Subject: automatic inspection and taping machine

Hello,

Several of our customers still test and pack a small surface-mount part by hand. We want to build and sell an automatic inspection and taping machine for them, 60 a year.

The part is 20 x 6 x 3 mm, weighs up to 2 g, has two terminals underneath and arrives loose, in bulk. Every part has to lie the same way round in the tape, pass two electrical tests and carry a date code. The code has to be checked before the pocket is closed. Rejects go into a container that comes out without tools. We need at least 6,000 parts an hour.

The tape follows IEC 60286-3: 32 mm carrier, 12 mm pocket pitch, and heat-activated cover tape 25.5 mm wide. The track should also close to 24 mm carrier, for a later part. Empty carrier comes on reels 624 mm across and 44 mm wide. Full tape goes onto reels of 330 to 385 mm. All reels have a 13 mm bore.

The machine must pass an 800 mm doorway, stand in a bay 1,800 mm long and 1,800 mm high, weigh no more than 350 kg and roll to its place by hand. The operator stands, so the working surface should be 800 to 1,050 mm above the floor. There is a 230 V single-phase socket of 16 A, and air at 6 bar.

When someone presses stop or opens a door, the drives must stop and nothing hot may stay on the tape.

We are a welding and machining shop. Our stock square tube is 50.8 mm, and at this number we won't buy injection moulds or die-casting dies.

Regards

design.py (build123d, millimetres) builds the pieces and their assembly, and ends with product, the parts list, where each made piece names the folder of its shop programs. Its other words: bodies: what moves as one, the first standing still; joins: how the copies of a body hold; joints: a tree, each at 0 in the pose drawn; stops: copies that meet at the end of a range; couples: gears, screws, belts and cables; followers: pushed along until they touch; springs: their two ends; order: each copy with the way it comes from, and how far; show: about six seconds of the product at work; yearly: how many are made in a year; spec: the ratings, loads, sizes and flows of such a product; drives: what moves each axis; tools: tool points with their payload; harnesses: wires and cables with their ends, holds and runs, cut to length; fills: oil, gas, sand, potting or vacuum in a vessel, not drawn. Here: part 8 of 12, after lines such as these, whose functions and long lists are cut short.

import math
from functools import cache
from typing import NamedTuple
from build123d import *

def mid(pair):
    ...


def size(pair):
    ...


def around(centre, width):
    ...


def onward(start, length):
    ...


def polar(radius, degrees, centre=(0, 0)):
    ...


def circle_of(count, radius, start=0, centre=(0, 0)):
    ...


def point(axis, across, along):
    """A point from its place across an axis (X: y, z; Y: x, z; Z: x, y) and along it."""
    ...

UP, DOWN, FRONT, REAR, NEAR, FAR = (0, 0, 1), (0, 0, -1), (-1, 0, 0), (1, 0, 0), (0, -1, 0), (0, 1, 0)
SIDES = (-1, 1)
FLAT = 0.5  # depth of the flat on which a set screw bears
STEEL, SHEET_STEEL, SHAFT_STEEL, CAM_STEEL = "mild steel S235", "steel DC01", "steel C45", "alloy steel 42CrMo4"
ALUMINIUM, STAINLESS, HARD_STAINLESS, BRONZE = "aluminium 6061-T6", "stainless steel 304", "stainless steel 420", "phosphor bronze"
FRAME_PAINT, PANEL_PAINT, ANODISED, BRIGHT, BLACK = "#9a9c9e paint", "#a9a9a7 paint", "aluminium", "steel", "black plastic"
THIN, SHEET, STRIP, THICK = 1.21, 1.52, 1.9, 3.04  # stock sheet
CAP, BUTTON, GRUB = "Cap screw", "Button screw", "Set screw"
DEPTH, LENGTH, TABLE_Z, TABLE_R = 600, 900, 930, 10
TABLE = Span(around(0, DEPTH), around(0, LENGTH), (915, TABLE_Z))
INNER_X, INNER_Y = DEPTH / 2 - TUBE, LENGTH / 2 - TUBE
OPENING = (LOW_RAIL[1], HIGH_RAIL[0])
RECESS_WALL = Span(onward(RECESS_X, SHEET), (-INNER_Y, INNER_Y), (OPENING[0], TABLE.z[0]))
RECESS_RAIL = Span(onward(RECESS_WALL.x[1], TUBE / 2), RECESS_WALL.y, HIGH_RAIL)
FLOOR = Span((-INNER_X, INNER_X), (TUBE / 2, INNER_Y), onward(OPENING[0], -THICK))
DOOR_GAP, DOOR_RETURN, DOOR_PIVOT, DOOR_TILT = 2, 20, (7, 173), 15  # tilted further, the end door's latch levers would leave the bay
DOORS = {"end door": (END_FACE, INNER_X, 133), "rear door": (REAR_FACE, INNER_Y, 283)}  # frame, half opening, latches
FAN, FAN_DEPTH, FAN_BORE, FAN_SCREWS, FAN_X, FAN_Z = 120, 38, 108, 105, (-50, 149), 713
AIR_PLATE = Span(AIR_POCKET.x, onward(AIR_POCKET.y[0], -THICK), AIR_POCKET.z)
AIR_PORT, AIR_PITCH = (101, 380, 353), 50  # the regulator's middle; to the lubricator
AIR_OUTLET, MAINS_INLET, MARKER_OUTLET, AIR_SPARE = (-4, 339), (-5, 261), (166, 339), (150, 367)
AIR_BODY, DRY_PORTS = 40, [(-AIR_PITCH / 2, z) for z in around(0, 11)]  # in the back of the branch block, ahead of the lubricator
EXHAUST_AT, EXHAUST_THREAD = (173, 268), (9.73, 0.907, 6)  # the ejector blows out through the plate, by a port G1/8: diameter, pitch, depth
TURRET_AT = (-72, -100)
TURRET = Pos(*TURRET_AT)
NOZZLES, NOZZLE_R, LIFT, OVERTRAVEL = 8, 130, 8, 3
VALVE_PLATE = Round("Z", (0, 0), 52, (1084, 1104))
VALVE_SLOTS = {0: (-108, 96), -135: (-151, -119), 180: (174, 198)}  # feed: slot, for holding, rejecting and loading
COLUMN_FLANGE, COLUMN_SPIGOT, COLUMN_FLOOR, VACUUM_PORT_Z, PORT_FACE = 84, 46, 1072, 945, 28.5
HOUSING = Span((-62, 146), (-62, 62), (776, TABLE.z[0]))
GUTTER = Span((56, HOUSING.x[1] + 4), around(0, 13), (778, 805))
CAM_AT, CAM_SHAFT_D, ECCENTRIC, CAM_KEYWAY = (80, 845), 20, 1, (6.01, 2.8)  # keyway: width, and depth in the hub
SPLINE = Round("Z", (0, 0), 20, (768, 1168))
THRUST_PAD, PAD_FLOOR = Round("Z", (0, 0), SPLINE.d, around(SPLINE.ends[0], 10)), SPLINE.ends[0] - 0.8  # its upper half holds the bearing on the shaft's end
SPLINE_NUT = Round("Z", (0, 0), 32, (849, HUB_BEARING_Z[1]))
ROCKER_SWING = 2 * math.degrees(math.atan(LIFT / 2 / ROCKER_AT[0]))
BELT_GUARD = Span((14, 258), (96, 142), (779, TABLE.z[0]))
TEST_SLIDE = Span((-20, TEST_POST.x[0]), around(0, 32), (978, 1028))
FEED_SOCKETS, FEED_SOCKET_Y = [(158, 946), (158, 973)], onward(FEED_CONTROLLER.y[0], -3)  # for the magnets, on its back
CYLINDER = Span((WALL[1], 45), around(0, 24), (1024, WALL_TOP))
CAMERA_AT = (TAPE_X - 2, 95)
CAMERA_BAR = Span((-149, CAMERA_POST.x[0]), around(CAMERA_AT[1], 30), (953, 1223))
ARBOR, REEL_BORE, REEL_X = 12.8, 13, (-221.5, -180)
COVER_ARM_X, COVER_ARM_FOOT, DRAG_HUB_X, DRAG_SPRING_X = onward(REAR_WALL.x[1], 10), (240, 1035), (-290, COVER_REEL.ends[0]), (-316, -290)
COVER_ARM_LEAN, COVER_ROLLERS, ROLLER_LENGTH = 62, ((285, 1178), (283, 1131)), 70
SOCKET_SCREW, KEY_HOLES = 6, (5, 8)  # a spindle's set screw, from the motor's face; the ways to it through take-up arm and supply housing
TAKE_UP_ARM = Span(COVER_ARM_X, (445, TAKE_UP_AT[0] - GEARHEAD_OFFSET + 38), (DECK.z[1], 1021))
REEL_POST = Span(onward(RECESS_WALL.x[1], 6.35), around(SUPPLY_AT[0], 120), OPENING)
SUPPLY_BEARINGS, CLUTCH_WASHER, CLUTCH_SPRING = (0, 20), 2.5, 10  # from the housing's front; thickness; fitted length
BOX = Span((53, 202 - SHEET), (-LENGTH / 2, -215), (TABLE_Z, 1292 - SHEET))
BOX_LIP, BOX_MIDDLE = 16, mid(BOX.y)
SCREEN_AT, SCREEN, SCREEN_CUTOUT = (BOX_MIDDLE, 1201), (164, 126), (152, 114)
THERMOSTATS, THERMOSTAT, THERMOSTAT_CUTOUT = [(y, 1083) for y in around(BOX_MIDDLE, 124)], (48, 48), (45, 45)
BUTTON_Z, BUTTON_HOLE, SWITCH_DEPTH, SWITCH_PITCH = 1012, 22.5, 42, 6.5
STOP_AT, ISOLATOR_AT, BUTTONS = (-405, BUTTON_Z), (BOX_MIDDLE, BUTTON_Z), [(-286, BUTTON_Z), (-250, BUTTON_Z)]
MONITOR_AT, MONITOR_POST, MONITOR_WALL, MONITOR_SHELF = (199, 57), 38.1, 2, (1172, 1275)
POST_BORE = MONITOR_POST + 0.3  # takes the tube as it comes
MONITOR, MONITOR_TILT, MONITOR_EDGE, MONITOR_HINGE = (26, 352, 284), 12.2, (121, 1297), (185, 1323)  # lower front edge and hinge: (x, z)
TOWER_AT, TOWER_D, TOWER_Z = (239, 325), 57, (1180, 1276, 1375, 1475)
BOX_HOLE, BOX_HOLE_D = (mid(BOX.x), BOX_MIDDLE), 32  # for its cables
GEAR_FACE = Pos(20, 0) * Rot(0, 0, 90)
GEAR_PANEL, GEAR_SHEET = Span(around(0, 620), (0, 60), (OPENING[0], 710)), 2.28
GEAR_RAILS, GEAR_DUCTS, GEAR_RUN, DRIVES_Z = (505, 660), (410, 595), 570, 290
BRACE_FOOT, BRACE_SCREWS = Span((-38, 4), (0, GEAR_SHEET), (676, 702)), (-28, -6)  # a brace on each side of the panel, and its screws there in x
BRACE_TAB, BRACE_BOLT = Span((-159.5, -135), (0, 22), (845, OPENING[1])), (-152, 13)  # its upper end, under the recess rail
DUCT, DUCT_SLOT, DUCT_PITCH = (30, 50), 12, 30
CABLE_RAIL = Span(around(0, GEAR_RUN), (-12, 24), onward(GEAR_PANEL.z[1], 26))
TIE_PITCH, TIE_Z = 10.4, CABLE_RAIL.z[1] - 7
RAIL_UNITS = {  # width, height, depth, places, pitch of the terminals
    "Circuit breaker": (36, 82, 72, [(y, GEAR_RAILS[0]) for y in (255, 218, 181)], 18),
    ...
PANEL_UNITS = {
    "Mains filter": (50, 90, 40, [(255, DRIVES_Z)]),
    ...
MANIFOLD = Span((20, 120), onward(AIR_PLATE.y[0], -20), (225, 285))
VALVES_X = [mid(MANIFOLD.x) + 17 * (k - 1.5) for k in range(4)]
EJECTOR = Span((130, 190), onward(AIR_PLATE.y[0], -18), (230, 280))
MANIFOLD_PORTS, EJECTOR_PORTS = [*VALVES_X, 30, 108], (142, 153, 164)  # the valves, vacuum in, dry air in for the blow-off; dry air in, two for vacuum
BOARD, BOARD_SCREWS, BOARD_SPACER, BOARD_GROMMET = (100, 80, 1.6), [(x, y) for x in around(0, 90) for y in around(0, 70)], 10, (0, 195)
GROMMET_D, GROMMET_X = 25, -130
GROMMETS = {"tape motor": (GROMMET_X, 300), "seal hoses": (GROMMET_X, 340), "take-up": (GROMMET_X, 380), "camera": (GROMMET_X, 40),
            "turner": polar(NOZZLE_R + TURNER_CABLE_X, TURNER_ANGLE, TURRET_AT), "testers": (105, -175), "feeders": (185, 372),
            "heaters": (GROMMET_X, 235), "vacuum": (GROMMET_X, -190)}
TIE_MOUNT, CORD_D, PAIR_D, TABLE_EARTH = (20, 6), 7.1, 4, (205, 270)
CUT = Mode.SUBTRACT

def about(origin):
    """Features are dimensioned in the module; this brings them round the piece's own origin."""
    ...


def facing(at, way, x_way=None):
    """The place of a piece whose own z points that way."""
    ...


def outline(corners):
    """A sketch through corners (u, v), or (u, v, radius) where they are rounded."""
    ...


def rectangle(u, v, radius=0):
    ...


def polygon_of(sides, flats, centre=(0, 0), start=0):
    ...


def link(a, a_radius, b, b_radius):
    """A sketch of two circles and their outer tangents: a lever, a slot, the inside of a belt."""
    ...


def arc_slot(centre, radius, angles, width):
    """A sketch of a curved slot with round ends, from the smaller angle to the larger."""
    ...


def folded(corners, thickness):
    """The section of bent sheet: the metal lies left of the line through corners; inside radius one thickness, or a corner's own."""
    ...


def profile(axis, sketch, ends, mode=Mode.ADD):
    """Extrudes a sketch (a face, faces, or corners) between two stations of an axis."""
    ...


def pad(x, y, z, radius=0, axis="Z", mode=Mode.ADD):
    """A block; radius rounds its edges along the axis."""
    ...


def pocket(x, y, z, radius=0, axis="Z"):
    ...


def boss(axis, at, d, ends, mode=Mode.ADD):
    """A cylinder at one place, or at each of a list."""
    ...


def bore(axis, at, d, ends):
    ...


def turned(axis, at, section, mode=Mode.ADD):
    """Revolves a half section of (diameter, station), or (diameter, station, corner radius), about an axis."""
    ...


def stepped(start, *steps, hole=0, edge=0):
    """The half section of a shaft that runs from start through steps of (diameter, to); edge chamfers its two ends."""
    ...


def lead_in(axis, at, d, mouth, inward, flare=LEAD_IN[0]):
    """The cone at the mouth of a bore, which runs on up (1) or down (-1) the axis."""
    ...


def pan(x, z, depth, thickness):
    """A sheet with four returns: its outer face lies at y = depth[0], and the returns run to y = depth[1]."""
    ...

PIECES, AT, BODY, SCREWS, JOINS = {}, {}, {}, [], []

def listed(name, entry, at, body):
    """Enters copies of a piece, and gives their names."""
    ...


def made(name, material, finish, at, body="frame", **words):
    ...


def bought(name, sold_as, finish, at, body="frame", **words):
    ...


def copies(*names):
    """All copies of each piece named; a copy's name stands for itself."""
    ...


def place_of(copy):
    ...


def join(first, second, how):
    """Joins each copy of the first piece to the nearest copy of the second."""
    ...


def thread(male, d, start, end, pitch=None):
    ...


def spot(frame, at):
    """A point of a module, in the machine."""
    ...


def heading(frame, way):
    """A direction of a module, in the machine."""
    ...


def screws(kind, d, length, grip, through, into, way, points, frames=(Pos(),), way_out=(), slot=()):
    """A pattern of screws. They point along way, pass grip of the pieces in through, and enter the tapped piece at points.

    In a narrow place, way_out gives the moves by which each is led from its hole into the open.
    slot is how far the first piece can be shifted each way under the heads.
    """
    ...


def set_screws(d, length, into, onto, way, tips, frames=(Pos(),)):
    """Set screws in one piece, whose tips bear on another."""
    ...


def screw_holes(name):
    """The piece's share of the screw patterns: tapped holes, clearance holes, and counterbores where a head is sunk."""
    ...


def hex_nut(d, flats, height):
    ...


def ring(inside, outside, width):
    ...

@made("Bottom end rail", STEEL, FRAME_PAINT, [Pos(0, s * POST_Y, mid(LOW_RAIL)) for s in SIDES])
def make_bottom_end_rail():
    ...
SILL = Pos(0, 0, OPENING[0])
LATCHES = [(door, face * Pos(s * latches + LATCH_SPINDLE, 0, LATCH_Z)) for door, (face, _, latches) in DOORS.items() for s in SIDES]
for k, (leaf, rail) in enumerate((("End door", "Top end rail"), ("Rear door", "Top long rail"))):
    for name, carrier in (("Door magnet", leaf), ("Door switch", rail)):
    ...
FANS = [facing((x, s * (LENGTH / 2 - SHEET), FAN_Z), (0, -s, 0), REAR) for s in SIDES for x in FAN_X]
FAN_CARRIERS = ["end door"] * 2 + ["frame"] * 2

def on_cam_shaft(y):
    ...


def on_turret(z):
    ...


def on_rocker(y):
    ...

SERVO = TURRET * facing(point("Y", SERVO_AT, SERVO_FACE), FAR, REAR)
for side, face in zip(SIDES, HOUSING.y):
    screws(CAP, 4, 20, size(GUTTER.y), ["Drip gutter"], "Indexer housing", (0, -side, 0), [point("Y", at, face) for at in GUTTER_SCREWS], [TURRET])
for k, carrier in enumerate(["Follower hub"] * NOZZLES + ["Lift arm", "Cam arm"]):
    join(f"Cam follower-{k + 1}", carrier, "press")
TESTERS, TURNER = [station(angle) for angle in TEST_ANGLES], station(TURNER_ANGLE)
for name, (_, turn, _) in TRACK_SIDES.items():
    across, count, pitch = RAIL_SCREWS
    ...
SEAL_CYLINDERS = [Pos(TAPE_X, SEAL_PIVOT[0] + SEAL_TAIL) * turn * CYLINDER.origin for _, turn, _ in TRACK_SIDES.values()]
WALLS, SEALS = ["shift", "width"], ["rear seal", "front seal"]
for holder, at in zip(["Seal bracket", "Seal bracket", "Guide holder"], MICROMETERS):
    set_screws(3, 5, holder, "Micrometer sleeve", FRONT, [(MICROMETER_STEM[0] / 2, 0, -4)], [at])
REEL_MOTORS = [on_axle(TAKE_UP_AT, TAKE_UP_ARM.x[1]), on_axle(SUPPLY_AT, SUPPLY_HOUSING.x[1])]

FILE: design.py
set_screws(5, 8, "Cover collar", "Cover spindle", FRONT, [(ARBOR / 2, 0, 5)], AT["Cover collar"])
set_screws(4, 5, "Reel collar", "Take-up spindle", FRONT, [(ARBOR / 2, 0, CLUTCH_SPRING + 3.5)], AT["Reel collar"])
set_screws(6, 20, "Supply clamp", "Supply spindle", FRONT, [(ARBOR / 2, 0, 56)], AT["Supply clamp"])
for spindle, motor in zip(("Take-up spindle", "Supply spindle"), REEL_MOTORS):
    set_screws(4, 5, spindle, "Reel motor shaft", FRONT, [(4 - FLAT, 0, SOCKET_SCREW)], [motor])
for pair in [("Reel flange-1", "Take-up spindle"), ("Reel flange-2", "Supply spindle"), ("Supply bearing inner", "Supply spindle"),
             ("Supply bearing outer", "Supply housing"), ("Dancer stop-1", "Dancer pad"), ("Dancer stop-2", "Take-up arm"), ("Dancer rod", "Take-up lever")]:
    join(*pair, "press")
for pair in [("Reel post", "Recess rail"), ("Reel post", "Floor panel-2"), ("Dancer pad", "Recess rail")]:
    join(*pair, "weld")
join("Clutch felt", "Reel flange", "glue")


# ======================================================================================================================
# Control box, monitor and signal tower
# ======================================================================================================================

def on_box(at):
    """The place of a unit in the box's face: its x is up and its z toward the operator."""
    return facing((BOX.x[0], *at), FRONT, UP)


def panel_instrument(bezel, cutout, proud, depth):
    """A housing that snaps into its cut-out."""
    pad(around(0, bezel[1]), around(0, bezel[0]), (0, proud), 2)
    pad(around(0, cutout[1] - 0.2), around(0, cutout[0] - 0.2), (-depth, 0))
    for side in SIDES:
        edge = side * cutout[1] / 2
        profile("Y", [(edge - side, -SHEET), (edge + side * 0.5, -SHEET), (edge - side, -SHEET - 10)], around(0, 16))


@made("Control box", SHEET_STEEL, PANEL_PAINT, BOX.origin)
def make_control_box():
    x, y, z = BOX
    face = onward(x[0], SHEET)
    with BuildPart() as part:
        with about(BOX.origin):
            profile("Z", folded([(x[1], y[1] - BOX_LIP), (x[1], y[1]), (x[0], y[1]), (x[0], y[0]), (x[1], y[0]), (x[1], y[0] + BOX_LIP)], SHEET), z)
            for at, cutout in [(SCREEN_AT, SCREEN_CUTOUT)] + [(at, THERMOSTAT_CUTOUT) for at in THERMOSTATS]:
                pocket(face, around(at[0], cutout[0]), around(at[1], cutout[1]))
            bore("X", [STOP_AT, ISOLATOR_AT, *BUTTONS], BUTTON_HOLE, face)
        screw_holes("Control box")
    return part.part


@made("Box lid", SHEET_STEEL, PANEL_PAINT, BOX.origin * Pos(0, 0, size(BOX.z)))
def make_box_lid():
    with BuildPart() as part:
        with BuildSketch():
            RectangleRounded(size(BOX.x), size(BOX.y), 2 * SHEET)
        extrude(amount=SHEET)
    return part.part


@made("Box floor", STEEL, PANEL_PAINT, BOX.origin)
def make_box_floor():
    with BuildPart() as part:
        with BuildSketch():
            RectangleRounded(size(BOX.x) - 2 * SHEET, size(BOX.y) - 2 * SHEET, 3)
            Circle(20, mode=CUT)
        extrude(amount=THICK)
        screw_holes("Box floor")
    return part.part


@made("Box back", SHEET_STEEL, PANEL_PAINT, Pos(BOX.x[1], BOX_MIDDLE, mid(BOX.z)))
def make_box_back():
    with BuildPart() as part:
        with BuildSketch(Plane.YZ):
            RectangleRounded(size(BOX.y) - 4, size(BOX.z) - 2, 2)
        extrude(amount=SHEET)
        screw_holes("Box back")
    return part.part


@bought("Touch panel", "touch panel 7 inch, 24 V 8 W", "dark grey plastic", on_box(SCREEN_AT), grams=520)
def make_touch_panel():
    with BuildPart() as part:
        panel_instrument(SCREEN, SCREEN_CUTOUT, 5, 36)
        pocket(around(0, 92), around(0, 128), (3, 5))
    return part.part


@bought("Touch screen", "touch panel 7 inch, 24 V 8 W", "#b4cdc6 plastic", on_box(SCREEN_AT), grams=30)
def make_touch_screen():
    with BuildPart() as part:
        pad(around(0, 92), around(0, 128), (3, 4))
    return part.part


@bought("Temperature controller", "temperature controller 48 x 48 with band alarm contact, 230 V 5 W", "dark grey plastic", [on_box(at) for at in THERMOSTATS], grams=130)
def make_temperature_controller():
    with BuildPart() as part:
        panel_instrument(THERMOSTAT, THERMOSTAT_CUTOUT, 5, 70)
        pocket((-8, 20), around(0, 40), (4.4, 5))  # display
        boss("Z", [(-16, y) for y in (-15, -5, 5, 15)], 6, (5, 5.8))  # keys
    return part.part


BARREL_THREAD = [thread(True, 22, (0, 0, 0), (0, 0, -9), 1)]


def switch_body(bezel, height):
    """Bezel and M22 barrel, with the bead that the contacts clip onto."""
    turned("Z", (0, 0), stepped(-14, (20, -12), (19, -9), (22, 0), (bezel, height), edge=0.5))
    bore("Z", (0, 0), 12.1, (-8, height))


def switch_contacts(side):
    """The block that clips on from behind, with four screw terminals in its top."""
    with BuildPart() as part:
        pad(around(0, side), around(0, side), (-SWITCH_DEPTH, -9.5), 2)
        turned("Z", (0, 0), [(0, -14), (20.1, -14), (20.1, -12), (19.2, -12), (20.4, -9.5), (0, -9.5)], CUT)
        bore("X", [(SWITCH_PITCH * (k - 1.5), 5 - SWITCH_DEPTH) for k in range(4)], 5, onward(side / 2, -3))
    return part.part


@bought("Stop guard", "guard for stop button, 22", "yellow plastic", on_box(STOP_AT), grams=25)
def make_stop_guard():
    with BuildPart() as part:
        turned("Z", (0, 0), [(22.2, 0), (66, 0), (72, 44), (67, 44), (62, 2), (22.2, 2)])
        pocket(around(0, 36), around(0, 80), (14, 70), 12, "Y")
    return part.part


@bought("Stop switch", "emergency stop button 22, two NC contacts", BLACK, on_box(STOP_AT) * Pos(0, 0, 2), grams=30, threads=BARREL_THREAD)
def make_stop_switch():
    with BuildPart() as part:
        switch_body(29, 10)
    return part.part


@bought("Stop mushroom", "emergency stop button 22, two NC contacts", "red plastic", AT["Stop switch"], "stop button", grams=14)
def make_stop_mushroom():
    with BuildPart() as part:
        turned("Z", (0, 0), [(0, -3), (12, -3), (12, 15), (26, 15), (26, 20), (40, 20), (40, 30, 6), (0, 32)])
    return part.part


@bought("Isolator", "rotary isolator 230 V 20 A, centre mount", "yellow plastic", on_box(ISOLATOR_AT), grams=55, threads=BARREL_THREAD)
def make_isolator():
    with BuildPart() as part:
        pad(around(0, 48), around(0, 48), (0, 4), 4)
        switch_body(40, 8)
        profile("Z", arc_slot((0, 0), 14, (0, 90), 3), (5, 8), CUT)  # quarter turn
    return part.part


@bought("Isolator knob", "rotary isolator 230 V 20 A, centre mount", "red plastic", AT["Isolator"], "isolator", grams=12)
def make_isolator_knob():
    with BuildPart() as part:
        turned("Z", (0, 0), stepped(-8, (12, 8.1), (36, 12)))
        pad(around(0, 40), around(0, 10), (12, 26), 4)
        boss("Z", (14, 0), 3, (5.5, 9))
    return part.part


@bought("Button switch", "push button 22, one contact", "chrome", [on_box(at) for at in BUTTONS], grams=28, threads=BARREL_THREAD)
def make_button_switch():
    with BuildPart() as part:
        switch_body(29, 9)
        bore("Z", (0, 0), 23, (3, 9))
    return part.part


@bought("Button cap", "push button 22, one contact", "green plastic", AT["Button switch"], ["start button", "reset button"], grams=3)
def make_button_cap():
    with BuildPart() as part:
        turned("Z", (0, 0), stepped(-4, (12, 6), (22.6, 10), edge=0.5))
    return part.part


@bought("Switch nut", "ring nut M22 x 1", BLACK, [on_box(at) * Pos(0, 0, -SHEET - 5) for at in (STOP_AT, ISOLATOR_AT, *BUTTONS)], grams=2,
        threads=[thread(False, 22, (0, 0, 0), (0, 0, 5), 1)])
def make_switch_nut():
    with BuildPart() as part:
        profile("Z", polygon_of(8, 28), (0, 5))
        bore("Z", (0, 0), 22, (0, 5))
    return part.part


@bought("Button contacts", "clip-on contact block, two contacts, 24 V 2 A", BLACK, AT["Stop switch"] + AT["Button switch"], grams=20, material="PA6")
def make_button_contacts():
    return switch_contacts(30)


@bought("Isolator contacts", "rotary isolator 230 V 20 A, centre mount", BLACK, AT["Isolator"], grams=45, material="PA6")
def make_isolator_contacts():
    return switch_contacts(40)


@made("Post flange", ALUMINIUM, ANODISED, Pos(*MONITOR_AT, TABLE_Z))
def make_post_flange():
    with BuildPart() as part:
        turned("Z", (0, 0), stepped(0, (90, 18), hole=POST_BORE, edge=1))
        lead_in("Z", (0, 0), POST_BORE, 18, -1)
        screw_holes("Post flange")
    return part.part


@made("Monitor post", STAINLESS, "stainless steel", Pos(*MONITOR_AT, TABLE_Z))
def make_monitor_post():
    with BuildPart() as part:
        add(ring(MONITOR_POST - 2 * MONITOR_WALL, MONITOR_POST, MONITOR_SHELF[1] - 30 - TABLE_Z))
        bore("Y", (0, MONITOR_SHELF[0] - 20 - TABLE_Z), 4, (0, MONITOR_POST))
    return part.part


@made("Monitor bracket", ALUMINIUM, ANODISED, Pos(*MONITOR_AT, MONITOR_SHELF[0]))
def make_monitor_bracket():
    top = size(MONITOR_SHELF)
    half = [(26, 0), (26, 30, 10), (46, top - 30, 10), (46, top - 5, 8), (66, top - 5), (66, top)]
    with BuildPart() as part:
        profile("X", half + [(-c[0], *c[1:]) for c in half[::-1]], around(0, 60))
        turned("Z", (0, 0), stepped(0, (POST_BORE, top - 30), (25, top)), CUT)
        lead_in("Z", (0, 0), POST_BORE, 0, 1)
        for side in SIDES:
            for x in around(0, 42):
                turned("Y", (x, 10), [(d, side * (half[0][0] - depth)) for d, depth in ((0, 0), (5, 0), (5, 8), (0, 9.5))], CUT)
        screw_holes("Monitor bracket")
    return part.part


DISPLAY = "LCD monitor 15 inch with torque hinge stand, 230 V 20 W"
DISPLAY_PLACE = Pos(MONITOR_EDGE[0], MONITOR_AT[1], MONITOR_EDGE[1]) * Rot(0, MONITOR_TILT, 0)


@bought("Monitor stand", DISPLAY, "light grey plastic", Pos(*MONITOR_AT, MONITOR_SHELF[1]), grams=600)
def make_monitor_stand():
    x, z = MONITOR_HINGE[0] - MONITOR_AT[0], MONITOR_HINGE[1] - MONITOR_SHELF[1]
    with BuildPart() as part:
        profile("Y", [(x - 9, 4), (x + 31, 4), (x + 12, z + 12, 14), (x - 12, z + 12, 11)], around(0, 76))  # neck
        fillet(part.edges().filter_by(lambda e: abs(e.center().Y) > 37 and e.center().Z > 5), 6)
        turned("Z", (0, 0), [(0, 0), (200, 0), (188, 9, 6), (0, 9)])
        pocket(around(x, 70), around(0, 36.2), (z - 12, z + 20))
        boss("Y", (x, z), 8, around(0, 40))
        bore("Z", (3, 0), 18, (0, z))  # for the leads
        screw_holes("Monitor stand")
    return part.part


@bought("Monitor", DISPLAY, "light grey plastic", DISPLAY_PLACE, grams=2300)
def make_monitor():
    thick, wide, high = MONITOR
    x, _, z = spot(DISPLAY_PLACE.inverse(), (MONITOR_HINGE[0], MONITOR_AT[1], MONITOR_HINGE[1]))
    with BuildPart() as part:
        for back, width, height in ((thick - 1, 326, 226), (thick + 6, 292, 190), (thick + 14, 278, 173), (thick + 24, 272, 166)):  # the hollow-sided hump
            with BuildSketch(Plane.YZ.offset(back)), Locations((0, 146)):
                RectangleRounded(width, height, 10)
        loft()
        profile("Y", [(0, 0, 2), (thick, 0, 4), (thick, high, 4), (0, high, 2)], around(0, wide))
        pocket((0, 3), around(0, wide - 36), (34, high - 16))
        boss("X", [(y, 16) for y in range(-28, 29, 14)], 6, (-0.8, 0))  # keys
        bore("X", (140, 16), 4, (0, 0.6))  # pilot lamp
        seam = outline(rectangle(around(0, wide + 2), (-1, high + 1))) - outline(rectangle(around(0, wide - 2), (1, high - 1)))
        profile("X", seam.faces(), around(thick - 6, 0.8), CUT)  # between bezel and back
        profile("Y", link((x, z), 8, (thick + 17, 70), 6), around(0, 36))
        bore("Y", (x, z), 8.06, around(0, 36))
    return part.part


@bought("Monitor screen", DISPLAY, "#8e9ba5 plastic", DISPLAY_PLACE, grams=200)
def make_monitor_screen():
    with BuildPart() as part:
        pad((2, 3), around(0, MONITOR[1] - 36), (34, MONITOR[2] - 16))
    return part.part


TOWER = "signal tower 57, red and amber with buzzer, 24 V 5 W"


@bought("Tower pole", TOWER, ANODISED, Pos(*TOWER_AT, TABLE_Z), grams=190)
def make_tower_pole():
    top = TOWER_Z[0] - TABLE_Z - 7
    with BuildPart() as part:
        turned("Z", (0, 0), [(16, 0), (66, 0), (66, 6), (60, 15, 3), (30, 15), (30, 25), (20, 25), (20, top), (16, top)])
        screw_holes("Tower pole")
    return part.part


@bought("Tower base", TOWER, "dark grey plastic", Pos(*TOWER_AT, TOWER_Z[0]), grams=170)
def make_tower_base():
    top = TOWER_Z[1] - TOWER_Z[0]
    with BuildPart() as part:
        turned("Z", (0, 0), [(0, -7), (36, -7), (48, 0), (TOWER_D, 0), (TOWER_D, top - 2), (TOWER_D - 3, top - 2), (TOWER_D - 3, top), (0, top)])
    return part.part


@bought("Amber lamp", TOWER, "#e0c800 plastic", Pos(*TOWER_AT, TOWER_Z[1]), grams=90)
def make_amber_lamp():
    top = TOWER_Z[2] - TOWER_Z[1]
    with BuildPart() as part:
        turned("Z", (0, 0), stepped(0, (TOWER_D, top - 3), (TOWER_D - 3, top)))
    return part.part


@bought("Red lamp", TOWER, "#c81414 plastic", Pos(*TOWER_AT, TOWER_Z[2]), grams=95)
def make_red_lamp():
    top = TOWER_Z[3] - TOWER_Z[2]
    with BuildPart() as part:
        turned("Z", (0, 0), [(0, 0), (TOWER_D, 0), (TOWER_D, top - 7), (TOWER_D - 2, top - 6), (TOWER_D - 8, top, 3), (0, top)])
    return part.part


screws(CAP, 5, 12, THICK, ["Box floor"], "Top plate", DOWN, [(x, y, TABLE_Z) for x in (110, 175) for y in around(BOX_MIDDLE, 110)])
screws(BUTTON, 3, 6, SHEET, ["Box back"], "Control box", FRONT,
       [(BOX.x[1], y, mid(BOX.z) + z) for y in around(BOX_MIDDLE, size(BOX.y) - 20) for z in (-160, 0, 160)])
screws(CAP, 6, 20, 11, ["Post flange"], "Top plate", DOWN, [(*at, TABLE_Z) for at in circle_of(3, 34, 60, MONITOR_AT)])
screws(CAP, 4, 10, 5, ["Monitor bracket"], "Monitor stand", UP, [(MONITOR_AT[0], y, MONITOR_SHELF[1]) for y in around(MONITOR_AT[1], 116)])
screws(CAP, 4, 16, 8, ["Tower pole"], "Top plate", DOWN, [(*at, TABLE_Z) for at in circle_of(3, 22, 60, TOWER_AT)], way_out=[(0, 0, 200)])
set_screws(8, 25, "Post flange", "Monitor post", FRONT, [(MONITOR_POST / 2, 0, 9)], [AT["Post flange"][0] * Rot(0, 0, turn) for turn in (0, -120)])
set_screws(6, 12, "Monitor bracket", "Monitor post", FRONT, [(MONITOR_POST / 2, 0, z) for z in (12, 52)], AT["Monitor bracket"])
join("Box lid", "Control box", "weld")
join("Box floor", "Control box", "weld")
join("Touch screen", "Touch panel", "glue")
for contacts, switch in zip(copies("Button contacts", "Isolator contacts"), copies("Stop switch", "Button switch", "Isolator")):
    join(contacts, switch, "snap")


# ======================================================================================================================
# Switchgear and valves in the cabinet
# ======================================================================================================================

def on_panel(name):
    return [GEAR_FACE * Pos(y, 0, z) for y, z in {**RAIL_UNITS, **PANEL_UNITS}[name][3]]


def rail_unit(name):
    """A housing that hooks on a 35 top-hat rail, with a row of screw terminals on each shoulder."""
    width, height, depth, _, pitch = RAIL_UNITS[name]
    across, shoulder, count, well = around(0, width), height / 2 - 14, int(width / pitch), min(pitch - 2, 6)
    hook = [(-7.5, 17.53), (-6.5, 17.53), (-6.5, 16.8), (-4, 18.3)]
    with BuildPart() as part:
        pad(across, (18 - depth, -4), around(0, height))
        pad(across, (-depth, -4), around(0, 2 * shoulder))
        profile("X", hook + [(y, -z) for y, z in hook[::-1]], across, CUT)
        wells = [rectangle(around(pitch * (k - (count - 1) / 2), well), around(side * (shoulder + 7), well)) for k in range(count) for side in SIDES]
        profile("Y", [outline(corners) for corners in wells], (18 - depth, 22 - depth), CUT)
    return part.part


def panel_unit(name, sockets):
    """A housing with a fixing lug above and below, cooling slots, and a column of sockets on its face."""
    width, height, depth, _ = PANEL_UNITS[name]
    with BuildPart() as part:
        pad(around(0, width), (-depth, 0), around(0, height), 2, "Y")
        pad(around(0, width), (-2, 0), around(0, height + 28), 2, "Y")
        for k in range(sockets):
            pad(around(0, min(width - 10, 36)), (-depth - 8, -depth), around(height * ((k + 0.5) / sockets - 0.5), 16))
        profile("Z", [outline(rectangle(onward(width / 2, -6), around(-y, 4))) for y in range(12, depth // 2, 9)], around(0, height), CUT)
        screw_holes(name)
    return part.part


@made("Gear panel", "galvanised steel DX51D", "zinc steel", GEAR_FACE * SILL)
def make_gear_panel():
    with BuildPart() as part:
        with about(SILL):
            pan(GEAR_PANEL.x, GEAR_PANEL.z, GEAR_PANEL.y, GEAR_SHEET)
            bore("Y", BOARD_GROMMET, GROMMET_D, (0, GEAR_SHEET))
        screw_holes("Gear panel")
    return part.part


@made("Panel brace", "galvanised steel DX51D", "zinc steel", [Pos(0, y) * BRACE_FOOT.origin for y in (GEAR_PANEL.x[0] - GEAR_SHEET, GEAR_PANEL.x[1])])
def make_panel_brace():  # ties an upper corner of the gear panel to the frame; its slots take up the weldment's error
    ((knee, toe), sheet, (low, high)), ((front, back), (_, edge), (neck, top)) = BRACE_FOOT, BRACE_TAB
    with BuildPart() as part:
        with about(BRACE_FOOT.origin):
            profile("Y", [(toe, low, 4), (toe, high, 4), (knee, high, 6), (back, neck - 5, 6), (back, neck), (front, neck), (front, neck - 14, 20), (knee - 14, low, 20)], sheet)
            profile("X", folded([(edge, top), (0, top), (0, neck)], GEAR_SHEET), BRACE_TAB.x)
        screw_holes("Panel brace")
    return part.part


@made("Cable rail", "galvanised steel DX51D", "zinc steel", GEAR_FACE * CABLE_RAIL.origin)
def make_cable_rail():  # the cables are tied to the bars between its slots before they drop to the terminals
    x, y, z = CABLE_RAIL
    with BuildPart() as part:
        with about(CABLE_RAIL.origin):
            profile("X", folded([(y[0], z[1]), (y[0], z[0]), (y[1], z[0])], STRIP), x)
            slots = [rectangle(around(TIE_PITCH * (k - 26), 3), around(TIE_Z, 8)) for k in range(53)]
            profile("Y", [outline(slot) for slot in slots], onward(y[0], STRIP), CUT)
        screw_holes("Cable rail")
    return part.part


BOARD_PLACE = GEAR_FACE * facing((0, -BOARD_SPACER, DRIVES_Z), NEAR, REAR)


@made("Test board", "FR4", "green plastic", BOARD_PLACE)
def make_test_board():  # drives 9 mA through the part in each nest, and tells the controller whether its voltage lies between two limits
    with BuildPart() as part:
        pad(around(0, BOARD[0]), around(0, BOARD[1]), (0, BOARD[2]))
        bore("Z", BOARD_SCREWS, 3.2, (0, BOARD[2]))
    return part.part


@bought("Board spacer", "nylon spacer 3.2 x 7 x 10", "white plastic", [BOARD_PLACE * Pos(*at, -BOARD_SPACER) for at in BOARD_SCREWS], grams=0.3, material="PA6")
def make_board_spacer():
    return ring(3.2, 7, BOARD_SPACER)


@bought("Mounting rail", "top-hat rail 35 x 7.5, IEC 60715", "zinc steel", [GEAR_FACE * Pos(0, 0, z) for z in GEAR_RAILS], grams=200)
def make_mounting_rail():
    half = [(0, 13.5), (-6.5, 13.5), (-6.5, 17.5), (-7.5, 17.5), (-7.5, 12.5), (-1, 12.5)]
    with BuildPart() as part:
        profile("X", half + [(y, -z) for y, z in half[::-1]], around(0, GEAR_RUN))
        screw_holes("Mounting rail")
    return part.part


@bought("Wiring duct", "slotted wiring duct 30 x 50", "grey plastic", [GEAR_FACE * Pos(0, 0, z) for z in GEAR_DUCTS], grams=130)
def make_wiring_duct():
    width, depth = DUCT
    with BuildPart() as part:
        pad(around(0, GEAR_RUN), (-depth, 0), around(0, width))
        pad(around(0, GEAR_RUN), onward(-depth, 2), around(0, width + 1))  # beads for the lid
        pocket(around(0, GEAR_RUN), (-depth, -1.5), around(0, width - 3))
        profile("Z", [outline(rectangle(around(x, DUCT_SLOT), (-depth, -5))) for x in range(-270, 271, DUCT_PITCH)], around(0, width + 1), CUT)
        screw_holes("Wiring duct")
    return part.part


@bought("Duct lid", "lid for wiring duct 30", "grey plastic", [at * Pos(0, -DUCT[1]) for at in AT["Wiring duct"]], grams=45, material="PVC")
def make_duct_lid():
    edge = DUCT[0] / 2
    half = [(-1.2, edge + 1.7), (4, edge + 1.7), (4, edge + 0.7), (2, edge), (2, edge + 0.5), (0, edge + 0.5)]
    with BuildPart() as part:
        profile("X", half + [(y, -z) for y, z in half[::-1]], around(0, GEAR_RUN))
    return part.part


@bought("Circuit breaker", "circuit breaker, two poles, 230 V 6 A", "white plastic", on_panel("Circuit breaker"), grams=220)
def make_circuit_breaker():
    return rail_unit("Circuit breaker")


@bought("Contactor", "contactor 230 V 12 A, coil 24 V", "dark grey plastic", on_panel("Contactor"), grams=420)
def make_contactor():
    return rail_unit("Contactor")


@bought("Safety relay", "safety relay 24 V, two channels", "yellow plastic", on_panel("Safety relay"), grams=190)
def make_safety_relay():
    return rail_unit("Safety relay")


@bought("Load relay", "solid-state relay 230 V 10 A", BLACK, on_panel("Load relay"), grams=200)
def make_load_relay():
    return rail_unit("Load relay")


@bought("Power supply", "power supply 230 V to 24 V, 240 W", ANODISED, on_panel("Power supply"), grams=950)
def make_power_supply():
    return rail_unit("Power supply")


@bought("Fuse block", "three fuse terminals, 24 V, 1 A, 2 A and 6 A", BLACK, on_panel("Fuse block"), grams=55)
def make_fuse_block():
    return rail_unit("Fuse block")


@bought("Controller", "programmable controller 24 V, 18 inputs, 20 outputs in two groups with separate supplies, two Ethernet ports", "dark grey plastic", on_panel("Controller"), grams=750)
def make_controller():
    return rail_unit("Controller")


@bought("Terminal strip", "35 terminal blocks 2.5 mm2, those for earth with a rail clamp to IEC 60947-7-2", "grey plastic", on_panel("Terminal strip"), grams=270)
def make_terminal_strip():
    return rail_unit("Terminal strip")


@bought("Signal strip", "52 terminal blocks 1.5 mm2", "grey plastic", on_panel("Signal strip"), grams=200)
def make_signal_strip():
    return rail_unit("Signal strip")


@bought("Mains filter", "mains filter 230 V 10 A", "nickel", on_panel("Mains filter"), grams=260)
def make_mains_filter():
    return panel_unit("Mains filter", 2)


@bought("Servo drive", "servo amplifier 230 V 750 W", "dark grey plastic", on_panel("Servo drive"), grams=1600)
def make_servo_drive():
    return panel_unit("Servo drive", 4)


@bought("Stepper driver", "stepper driver 24 V 4 A", "black paint", on_panel("Stepper driver"), grams=270)
def make_stepper_driver():
    return panel_unit("Stepper driver", 2)


@bought("Vision computer", "fanless computer 24 V 45 W", ANODISED, on_panel("Vision computer"), grams=2100)
def make_vision_computer():
    return panel_unit("Vision computer", 5)


@bought("Valve manifold", "manifold with four spring-return solenoid valves, 24 V 1 W, M5 ports", ANODISED, MANIFOLD.origin, grams=480)
def make_valve_manifold():
    x, y, z = MANIFOLD
    with BuildPart() as part:
        with about(MANIFOLD.origin):
            pad(x, y, z)
            for at in VALVES_X:
                pad(around(at, 15), onward(y[0], -26), (z[0] - 26, z[1] - 4), 2)
            bore("Z", [(at, mid(y)) for at in MANIFOLD_PORTS], 5, onward(z[1], -8))
            bore("X", (mid(y), mid(z) + 22), 5, onward(x[0], 8))
        screw_holes("Valve manifold")
    return part.part


EXHAUST = facing(point("Y", EXHAUST_AT, EJECTOR.y[1]), FAR)


@bought("Vacuum ejector", "vacuum ejector with valve, filter and switch, 24 V 1 W, 40 l/min, M5 ports, ported exhaust G1/8", BLACK, EJECTOR.origin, grams=95,
        threads=[thread(False, EXHAUST_THREAD[0], *[spot(EJECTOR.origin.inverse() * EXHAUST, (0, 0, z)) for z in (0, -EXHAUST_THREAD[2])], EXHAUST_THREAD[1])])
def make_vacuum_ejector():
    x, y, z = EJECTOR
    with BuildPart() as part:
        with about(EJECTOR.origin):
            pad(x, y, z, 2, "Y")
            bore("Y", EXHAUST_AT, EXHAUST_THREAD[0], onward(y[1], -EXHAUST_THREAD[2]))
            bore("Z", [(at, mid(y)) for at in EJECTOR_PORTS], 5, onward(z[1], -8))
        screw_holes("Vacuum ejector")
    return part.part


@bought("Exhaust silencer", "sintered silencer G1/8", "bronze", EXHAUST, grams=7,
        threads=[thread(True, EXHAUST_THREAD[0], (0, 0, 0), (0, 0, 1 - EXHAUST_THREAD[2]), EXHAUST_THREAD[1])])
def make_exhaust_silencer():  # it stands outside the cabinet, in the air unit's open pocket
    d, _, depth = EXHAUST_THREAD
    with BuildPart() as part:
        turned("Z", (0, 0), [(0, 1 - depth), (d, 1 - depth), (d, 4), (11, 4), (8, 18, 1), (0, 18)])
        profile("Z", polygon_of(6, 13), (0, 4))
        bore("Z", (0, 0), 5.5, (1 - depth, 16))
    return part.part


screws(CAP, 5, 8, GEAR_SHEET, ["Gear panel"], "Floor panel", DOWN,
       [(y, 42, OPENING[0]) for side in SIDES for y in around(side * mid(FLOOR.y), 140)], [GEAR_FACE], way_out=[(0, 40, 0), (0, 0, 800)])
for side, brace in zip(SIDES, AT["Panel brace"]):
    screws(BUTTON, 4, 8, GEAR_SHEET, ["Panel brace"], "Gear panel", (0, -side, 0), [(x, side * GEAR_PANEL.x[1], mid(BRACE_FOOT.z)) for x in BRACE_SCREWS],
           way_out=[(0, 0, 300)], slot=(0, 0, 2))
    screws(CAP, 5, 8, GEAR_SHEET, ["Panel brace"], "Recess rail", UP, [(*BRACE_BOLT, OPENING[1])], [brace * BRACE_FOOT.origin.inverse()],
           way_out=[(50, 0, 0), (0, 0, 150)], slot=(2, 0, 0))
screws(BUTTON, 4, 6, 1, ["Mounting rail"], "Gear panel", FAR, [(x, 0, 0) for x in (-255, 0, 255)], AT["Mounting rail"])
screws(BUTTON, 4, 6, 1.5, ["Wiring duct"], "Gear panel", FAR, [(x, 0, 0) for x in (-255, 0, 255)], AT["Wiring duct"])
screws(BUTTON, 4, 6, STRIP, ["Cable rail"], "Gear panel", DOWN, [(x, 15, CABLE_RAIL.z[0]) for x in (-255, 0, 255)], [GEAR_FACE])
screws(BUTTON, 3, 16, BOARD_SPACER + BOARD[2], ["Test board", "Board spacer"], "Gear panel", DOWN, [(*at, -BOARD_SPACER) for at in BOARD_SCREWS], [BOARD_PLACE])
for name, (_, height, _, _) in PANEL_UNITS.items():
    screws(BUTTON, 4, 6, 2, [name], "Gear panel", FAR, [(0, 0, z) for z in around(0, height + 15)], AT[name])
for name, unit in (("Valve manifold", MANIFOLD), ("Vacuum ejector", EJECTOR)):
    screws(CAP, 4, 16, 13, [name], "Air plate", FAR, [(x, unit.y[1], mid(unit.z)) for x in around(mid(unit.x), size(unit.x) - 14)])
for name in ("Touch panel", "Temperature controller"):
    join(name, "Control box", "snap")
for name in RAIL_UNITS:
    join(name, "Mounting rail", "snap")
join("Duct lid", "Wiring duct", "snap")


# ======================================================================================================================
# What holds the cables and hoses
# ======================================================================================================================

GEAR_X, WALL_X = GEAR_FACE.position.X, RECESS_WALL.x[1]
DOWN_COVER_ARM, RISING = (0, *polar(-1, COVER_ARM_LEAN)), (0, *polar(1, 150))
TIES = {  # the piece that the mount is stuck on, its place, the way the face looks, and the way the cable runs
    "door high": ("End door", (mid(FAN_X), SHEET - LENGTH / 2, 540), FAR, DOWN),
    "door low": ("End door", (mid(FAN_X), SHEET - LENGTH / 2, 340), FAR, DOWN),
    **{f"{name} {level}": ("Gear panel", (x, side * GEAR_PANEL.x[1], z), (0, side, 0), way)
       for name, x, side, way in (("fans", -27, -1, UP), ("data", 0, -1, DOWN), ("cord", -27, 1, UP), ("steppers", 0, 1, DOWN))
       for level, z in (("low", 400), ("high", 660))},
    **{f"{name} {level}": ("Gear panel", (GEAR_X - GEAR_SHEET, y, z), FRONT, way)
       for name, y, way in (("test", -190, DOWN), ("coils", 200, UP)) for level, z in (("low", 330), ("high", 570))},
    "air plate": ("Air plate", (mid(VALVES_X), AIR_PLATE.y[0], 400), NEAR, UP),
    "vacuum low": ("Air plate", (120, AIR_PLATE.y[0], 425), NEAR, UP),
    **{f"{name} {place}": ("Recess wall", (WALL_X, y, z), REAR, NEAR) for name, z in (("vacuum", 700), ("probes", 750)) for place, y in (("far", 160), ("near", -90))},
    **{f"{name} middle": ("Reel post", (REEL_POST.x[1], 35, z), REAR, NEAR) for name, z in (("vacuum", 700), ("probes", 750))},

    "vacuum corner": ("Recess wall", (WALL_X, 290, 620), REAR, RISING),
    "vacuum panel": ("Far panel", (10, LENGTH / 2 - SHEET, 540), NEAR, FRONT),
    "probes corner": ("Recess wall", (WALL_X, -230, 790), REAR, RISING),
    "coils top": ("Gear panel", (GEAR_X - GEAR_SHEET, 130, 660), FRONT, NEAR),
    "data foot": ("Floor panel-1", (160, -305, OPENING[0]), UP, REAR),
    "print": ("Floor panel-2", (95, 325, OPENING[0]), UP, FRONT),
    "supply dancer": ("Recess wall", (WALL_X, -260, 735), REAR, NEAR),
    "arm far": ("Take-up arm", (TAKE_UP_ARM.x[1], 760, 1008), REAR, NEAR),
    "arm near": ("Take-up arm", (TAKE_UP_ARM.x[1], 540, 1008), REAR, NEAR),
    **{f"sealer {level}": ("Cover arm", (COVER_ARM_X[1], *polar(r, COVER_ARM_LEAN, COVER_ARM_FOOT)), REAR, DOWN_COVER_ARM) for level, r in (("high", 110), ("low", 45))},
    **{name: ("Recess rail", (RECESS_RAIL.x[1], GROMMETS[name][1], 878), REAR, DOWN) for name in ("tape motor", "seal hoses", "take-up", "heaters", "camera", "vacuum")},
    "camera bar": ("Camera bar", (CAMERA_BAR.x[1], CAMERA_AT[1], 1085), REAR, DOWN),
    **{f"nest {k}": (f"Test slide-{k}", spot(at, (TEST_SLIDE.x[1] - 10, 0, 990)), heading(at, FRONT), DOWN) for k, at in enumerate(TESTERS, 1)},
    "magnets": ("Top plate", (FEED_SOCKETS[0][0], 290, TABLE_Z), UP, FAR),
    "turner sensor": ("Top plate", (135, 10, TABLE_Z), UP, FAR),
    "rear switch": ("Top long rail", (INNER_X, -200, 890), FRONT, NEAR),
    "panel fans": ("Top end rail-2", (mid(FAN_X), INNER_Y + 15, OPENING[1]), DOWN, NEAR),
    "encoder": ("Drip gutter-1", spot(TURRET, (HOUSING.x[1] - 12, HOUSING.y[0] - size(GUTTER.y), 793)), NEAR, DOWN),
    "guard": ("Belt guard", spot(TURRET, (BELT_GUARD.x[0] + 15, BELT_GUARD.y[0] + 15, BELT_GUARD.z[0] - SHEET)), DOWN, REAR),
    "past indexer": ("Recess rail", (mid(RECESS_RAIL.x), TURRET_AT[1], OPENING[1]), DOWN, NEAR),
    **{name: ("Top plate", (*at, TABLE.z[0]), DOWN, way) for name, at, way in (("probes", (0, -300), REAR), ("turner", (100, 230), FAR), ("video", (228, -100), NEAR),
                                                                              ("video turn", (120, -262), FRONT), ("picture", (-80, -262), NEAR))},
}
STUDS = {  # the piece that carries the earth stud, its place and its way
    "panel": ("Gear panel", (GEAR_X, 215, 190), REAR),
    "panel bond": ("Gear panel", (GEAR_X, 170, 190), REAR),
    "frame": ("Floor panel-2", (120, 170, OPENING[0]), UP),
    "end sill": ("Floor panel-1", (150, -340, OPENING[0]), UP),
    "end door": ("End door", (150, SHEET - LENGTH / 2, 270), FAR),
    "rear sill": ("Floor panel-2", (190, 120, OPENING[0]), UP),
    "rear door": ("Rear door", (DEPTH / 2 - SHEET, 120, 270), FRONT),
    "rail": ("Top long rail", (INNER_X, 190, 885), FRONT),
    "box": ("Box floor", (165, -415, TABLE_Z + THICK), UP),
    "table": ("Top plate", (*TABLE_EARTH, TABLE.z[0]), DOWN),
}
STUD_PLACES = {name: facing(at, way) for name, (_, at, way) in STUDS.items()}

STUD_BODIES = [BODY[copies(carrier)[0]] for carrier, *_ in STUDS.values()]
STUD_SEAT, STUD_WASHER = 6, (7, 7.7)  # the ring terminal and its lock washer lie at these heights, between the two nuts


@bought("Earth stud", "weld stud M6 x 16, ISO 13918 PT", "copper", list(STUD_PLACES.values())[:-1], STUD_BODIES[:-1],
        grams=3.5, material=STEEL, threads=[thread(True, 6, (0, 0, 0.8), (0, 0, 16))])
def make_earth_stud():
    with BuildPart() as part:
        turned("Z", (0, 0), stepped(0, (7.5, 0.8), (6, 16)))
    return part.part


@bought("Table earth stud", "collar stud M6 x 16, screwed end 8", "brass", STUD_PLACES["table"], grams=5.5,
        threads=[thread(True, 6, (0, 0, 0.8), (0, 0, 16)), thread(True, 6, (0, 0, 0), (0, 0, -8))])
def make_table_earth_stud():
    with BuildPart() as part:
        turned("Z", (0, 0), stepped(-8, (6, 0), (7.5, 0.8), (6, 16)))
    return part.part


@bought("Earth nut", "ISO4032 M6", "zinc steel", [at * Pos(0, 0, z) for at in STUD_PLACES.values() for z in (0.8, STUD_WASHER[1])],
        [body for body in STUD_BODIES for _ in SIDES])
def make_earth_nut():
    return hex_nut(6, 10, 5.2)


@bought("Earth washer", "toothed lock washer DIN 6797 A 6.4", "zinc steel", [at * Pos(0, 0, STUD_WASHER[0]) for at in STUD_PLACES.values()], STUD_BODIES, grams=0.3)
def make_earth_washer():
    with BuildPart() as part:
        add(ring(6.4, 11, size(STUD_WASHER)))
        bore("Z", circle_of(8, 5.3), 1.8, (0, size(STUD_WASHER)))
    return part.part


def cable_gland(d, cord):
    with BuildPart() as part:
        turned("Z", (0, 0), [(0, -9), (d, -9), (d, d + 4, d / 4), (0, d + 4)])
        for flats in ((0, 5), (9, d - 2)):
            profile("Z", polygon_of(6, d + 4), flats)
        turned("Z", (0, 0), stepped(-9, (d - 6, 10), (cord, d + 4)), CUT)
    return part.part


@bought("Mains gland", "cable gland M20 x 1.5 with cord grip", "grey plastic", facing(point("Y", MAINS_INLET, AIR_PLATE.y[1]), FAR), grams=11, material="PA6",
        threads=[thread(True, 20, (0, 0, 0), (0, 0, -9), 1.5)])
def make_mains_gland():
    return cable_gland(20, CORD_D)


@bought("Gland nut", "lock nut M20 x 1.5", "grey plastic", AT["Mains gland"][0] * Pos(0, 0, -THICK - 5), grams=2, material="PA6",
        threads=[thread(False, 20, (0, 0, 0), (0, 0, 5), 1.5)])
def make_gland_nut():
    return hex_nut(20, 26, 5)


@bought("Marker gland", "cable gland M16 x 1.5 with cord grip", "grey plastic", facing(point("Y", MARKER_OUTLET, AIR_PLATE.y[1]), FAR), grams=7, material="PA6",
        threads=[thread(True, 16, (0, 0, 0), (0, 0, -9), 1.5)])
def make_marker_gland():
    return cable_gland(16, PAIR_D)


@bought("Marker gland nut", "lock nut M16 x 1.5", "grey plastic", AT["Marker gland"][0] * Pos(0, 0, -THICK - 5), grams=1.5, material="PA6",
        threads=[thread(False, 16, (0, 0, 0), (0, 0, 5), 1.5)])
def make_marker_gland_nut():
    return hex_nut(16, 22, 5)


ELBOW_REACH, ELBOW_MOUTH = AIR_PORT[0] - AIR_PITCH - 20 - AIR_OUTLET[0], 17


@bought("Air outlet elbow", "long push-in swivel elbow G1/4 for hose 6", "nickel", facing(Vector(AIR_PORT) - (AIR_PITCH + 20, 0, 0), FRONT, (0, *polar(-1, 24))),
        grams=26, threads=[thread(True, 13.16, (0, 0, 0), (0, 0, -8), 1.337)])
def make_air_outlet_elbow():
    with BuildPart() as part:
        turned("Z", (0, 0), stepped(-8, (13.16, 0), (12, ELBOW_REACH + 6), edge=1))
        profile("Z", polygon_of(6, 14), (0, 6))
        boss("X", (0, ELBOW_REACH), 11, (0, ELBOW_MOUTH))
        bore("Z", (0, 0), 5, (-8, ELBOW_REACH + 3))
        bore("X", (0, ELBOW_REACH), 4, (0, ELBOW_MOUTH))
    return part.part


@bought("Manifold fitting", "push-in swivel elbow M5 for hose 6", "nickel", facing((MANIFOLD.x[0], mid(MANIFOLD.y), mid(MANIFOLD.z) + 22), FRONT, (0, *polar(1, 115))),
        grams=7, threads=[thread(True, 5, (0, 0, 0), (0, 0, -4))])
def make_manifold_fitting():
    with BuildPart() as part:
        turned("Z", (0, 0), stepped(-4, (5, 0), (12, 14), edge=0.5))
        boss("X", (0, 7), 11, (0, ELBOW_MOUTH))
        bore("Z", (0, 0), 2.8, (-4, 7))
        bore("X", (0, 7), 4, (-2, ELBOW_MOUTH))
    return part.part


@bought("Tie mount", "adhesive cable tie mount 20 x 20", "white plastic", [facing(at, face, along) for _, at, face, along in TIES.values()],
        [BODY[copies(carrier)[0]] for carrier, *_ in TIES.values()], grams=1, material="PA6")
def make_tie_mount():
    side, height = TIE_MOUNT
    with BuildPart() as part:
        pad(around(0, side), around(0, side), (0, 1.5), 2)
        pad(around(0, 10), around(0, 6), (0, height))
        pocket(around(0, 4), around(0, 6), (1.5, height - 1.5))
    return part.part


def cable_bushing(d):
    with BuildPart() as part:
        turned("Z", (0, 0), [(d - 4, -size(TABLE.z), 1), (d, -size(TABLE.z)), (d, 0), (d + 4, 0), (d + 4, 1.5), (d - 4, 1.5, 1.5)])
    return part.part


@bought("Grommet", "cable bushing 25 x 15", BLACK, [Pos(*at, TABLE_Z) for at in GROMMETS.values()], grams=4, material="PA6")
def make_grommet():
    return cable_bushing(GROMMET_D)


@bought("Box grommet", "cable bushing 32 x 15", BLACK, Pos(*BOX_HOLE, TABLE_Z), grams=5, material="PA6")
def make_box_grommet():
    return cable_bushing(BOX_HOLE_D)


def hose_fittings(places, body="frame"):
    return listed("Hose fitting", PIECES["Hose fitting"], places, body)


PANEL_GROMMET = listed("Grommet", PIECES["Grommet"], GEAR_FACE * facing(point("Y", BOARD_GROMMET, 0), NEAR), "frame")
VALVE_FITTINGS = hose_fittings([Pos(x, mid(MANIFOLD.y), MANIFOLD.z[1]) for x in MANIFOLD_PORTS])
EJECTOR_FITTINGS = hose_fittings([Pos(x, mid(EJECTOR.y), EJECTOR.z[1]) for x in EJECTOR_PORTS])
COLUMN_FITTINGS = hose_fittings([TURRET * Rot(0, 0, angle) * facing((PORT_FACE, 0, VACUUM_PORT_Z), REAR) for angle in VALVE_SLOTS])
CYLINDER_FITTINGS = hose_fittings([at * facing((size(CYLINDER.x) / 2, 0, 7), REAR) for at in SEAL_CYLINDERS], WALLS)
DRY_FITTINGS = hose_fittings([Pos(*AIR_PORT) * facing(point("Y", at, -AIR_BODY / 2), NEAR, REAR) for at in DRY_PORTS])
for unit, fittings in (("Valve manifold", VALVE_FITTINGS + ["Manifold fitting-1"]), ("Vacuum ejector", EJECTOR_FITTINGS), ("Seal cylinder", CYLINDER_FITTINGS[:1]),
                       ("Air unit", DRY_FITTINGS)):
    for port in [AT[unit][0].inverse() * place_of(copy) for copy in fittings]:
        PIECES[unit].setdefault("threads", []).append(thread(False, 5, spot(port, (0, 0, 0)), spot(port, (0, 0, -5))))
for copy, (carrier, *_) in zip(copies("Earth stud"), STUDS.values()):
    join(copy, carrier, "weld")
for copy, (carrier, *_) in zip(copies("Tie mount"), TIES.values()):
    join(copy, carrier, "glue")
for copy in copies("Grommet", "Box grommet"):
    join(copy, "Gear panel" if copy in PANEL_GROMMET else "Top plate", "press")


# ======================================================================================================================
# Motions
# ======================================================================================================================

JOINTS, STOPS, COUPLES, FOLLOWERS, SPRINGS, DRIVES = [], [], [], [], [], []


def joint(name, kind, on, at, axis, travel=None, stops=(), **words):
    """A joint that moves the body of its own name; stops are the pairs that meet at the two ends of its travel."""
    JOINTS.append({"name": name, "type": kind, "on": on, "moves": name, "at": list(at), "axis": list(axis), **words})
    if travel:
        JOINTS[-1]["range"] = list(travel)
        STOPS.extend({"joint": name, "at": end, "between": list(pair)} for end, pair in zip(travel, stops))


def coil(copy, length, foot, head):
    """A coil spring that is seated on two bodies."""
    SPRINGS.append({"copy": copy, "from": [foot, spot(place_of(copy), (0, 0, 0))], "to": [head, spot(place_of(copy), (0, 0, length))]})


def drive(name, case, output, rated, peak, speed, **words):
    DRIVES.append({"joint": name, "by": [case, output], "rated": rated, "peak": peak, "speed": speed, "brake": False, **words})


# Doors, latches and fans
for k, (door, at) in enumerate(LATCHES):
    pair = (f"Latch lever-{k + 1}", f"Latch case-{k + 1}")
    joint(f"latch {k + 1}", "hinge", door, at.position, heading(at, NEAR), (0, 90), (pair, pair), holds_by=list(pair))
for k, (door, (face, _, _)) in enumerate(DOORS.items()):
    joint(door, "hinge", "frame", spot(face, (0, *DOOR_PIVOT)), heading(face, REAR), (0, DOOR_TILT),
          ((f"{door.capitalize()}-1", f"Door keeper-{2 * k + 1}"), (f"Door stay-{k + 1}", f"Stay pin-{k + 1}")),
          after={f"latch {2 * k + 1}": 90, f"latch {2 * k + 2}": 90}, holds_by="hand")
for k, (at, carrier) in enumerate(zip(FANS, FAN_CARRIERS)):
    joint(f"fan {k + 1}", "hinge", carrier, spot(at, (0, 0, FAN_DEPTH / 2)), heading(at, UP))
    drive(f"fan {k + 1}", f"Fan frame-{k + 1}", f"Fan rotor-{k + 1}", 0.02, 0.03, 15600)

# Indexer and turret: a turn of the cam shaft dips the nozzles once and then steps them on by one station
joint("cam shaft", "hinge", "frame", on_cam_shaft(0).position, FAR)
joint("servo", "hinge", "frame", SERVO.position, FAR)
joint("rocker", "hinge", "frame", on_rocker(0).position, NEAR, (-1, ROCKER_SWING + 1))
joint("index", "hinge", "frame", on_turret(CAM_AT[1]).position, DOWN)
joint("lift", "slide", "index", on_turret(mid(SPLINE_NUT.ends)).position, UP, (-LIFT, 0))
joint("thrust pad", "hinge", "lift", on_turret(mid((SPLINE.ends[0], THRUST_PAD.ends[1]))).position, UP)
joint("valve", "slide", "frame", on_turret(VALVE_PLATE.ends[0]).position, UP, (-LIFT, 0))
COUPLES.append({"follows": "servo", "drive": "cam shaft", "between": ["Servo pulley-1", "Cam pulley-1"], "belt": "Drive belt-1"})
FOLLOWERS += [{"joint": "index", "between": ["Cam follower-1", "Index cam-1"], "pushed": True},
              {"joint": "rocker", "between": ["Cam follower-10", "Lift cam-1"], "toward": 1},
              {"joint": "lift", "between": ["Thrust pad-1", "Cam follower-9"], "toward": -1},
              {"joint": "valve", "between": ["Valve plate-1", "Valve rotor-1"], "toward": 1}]
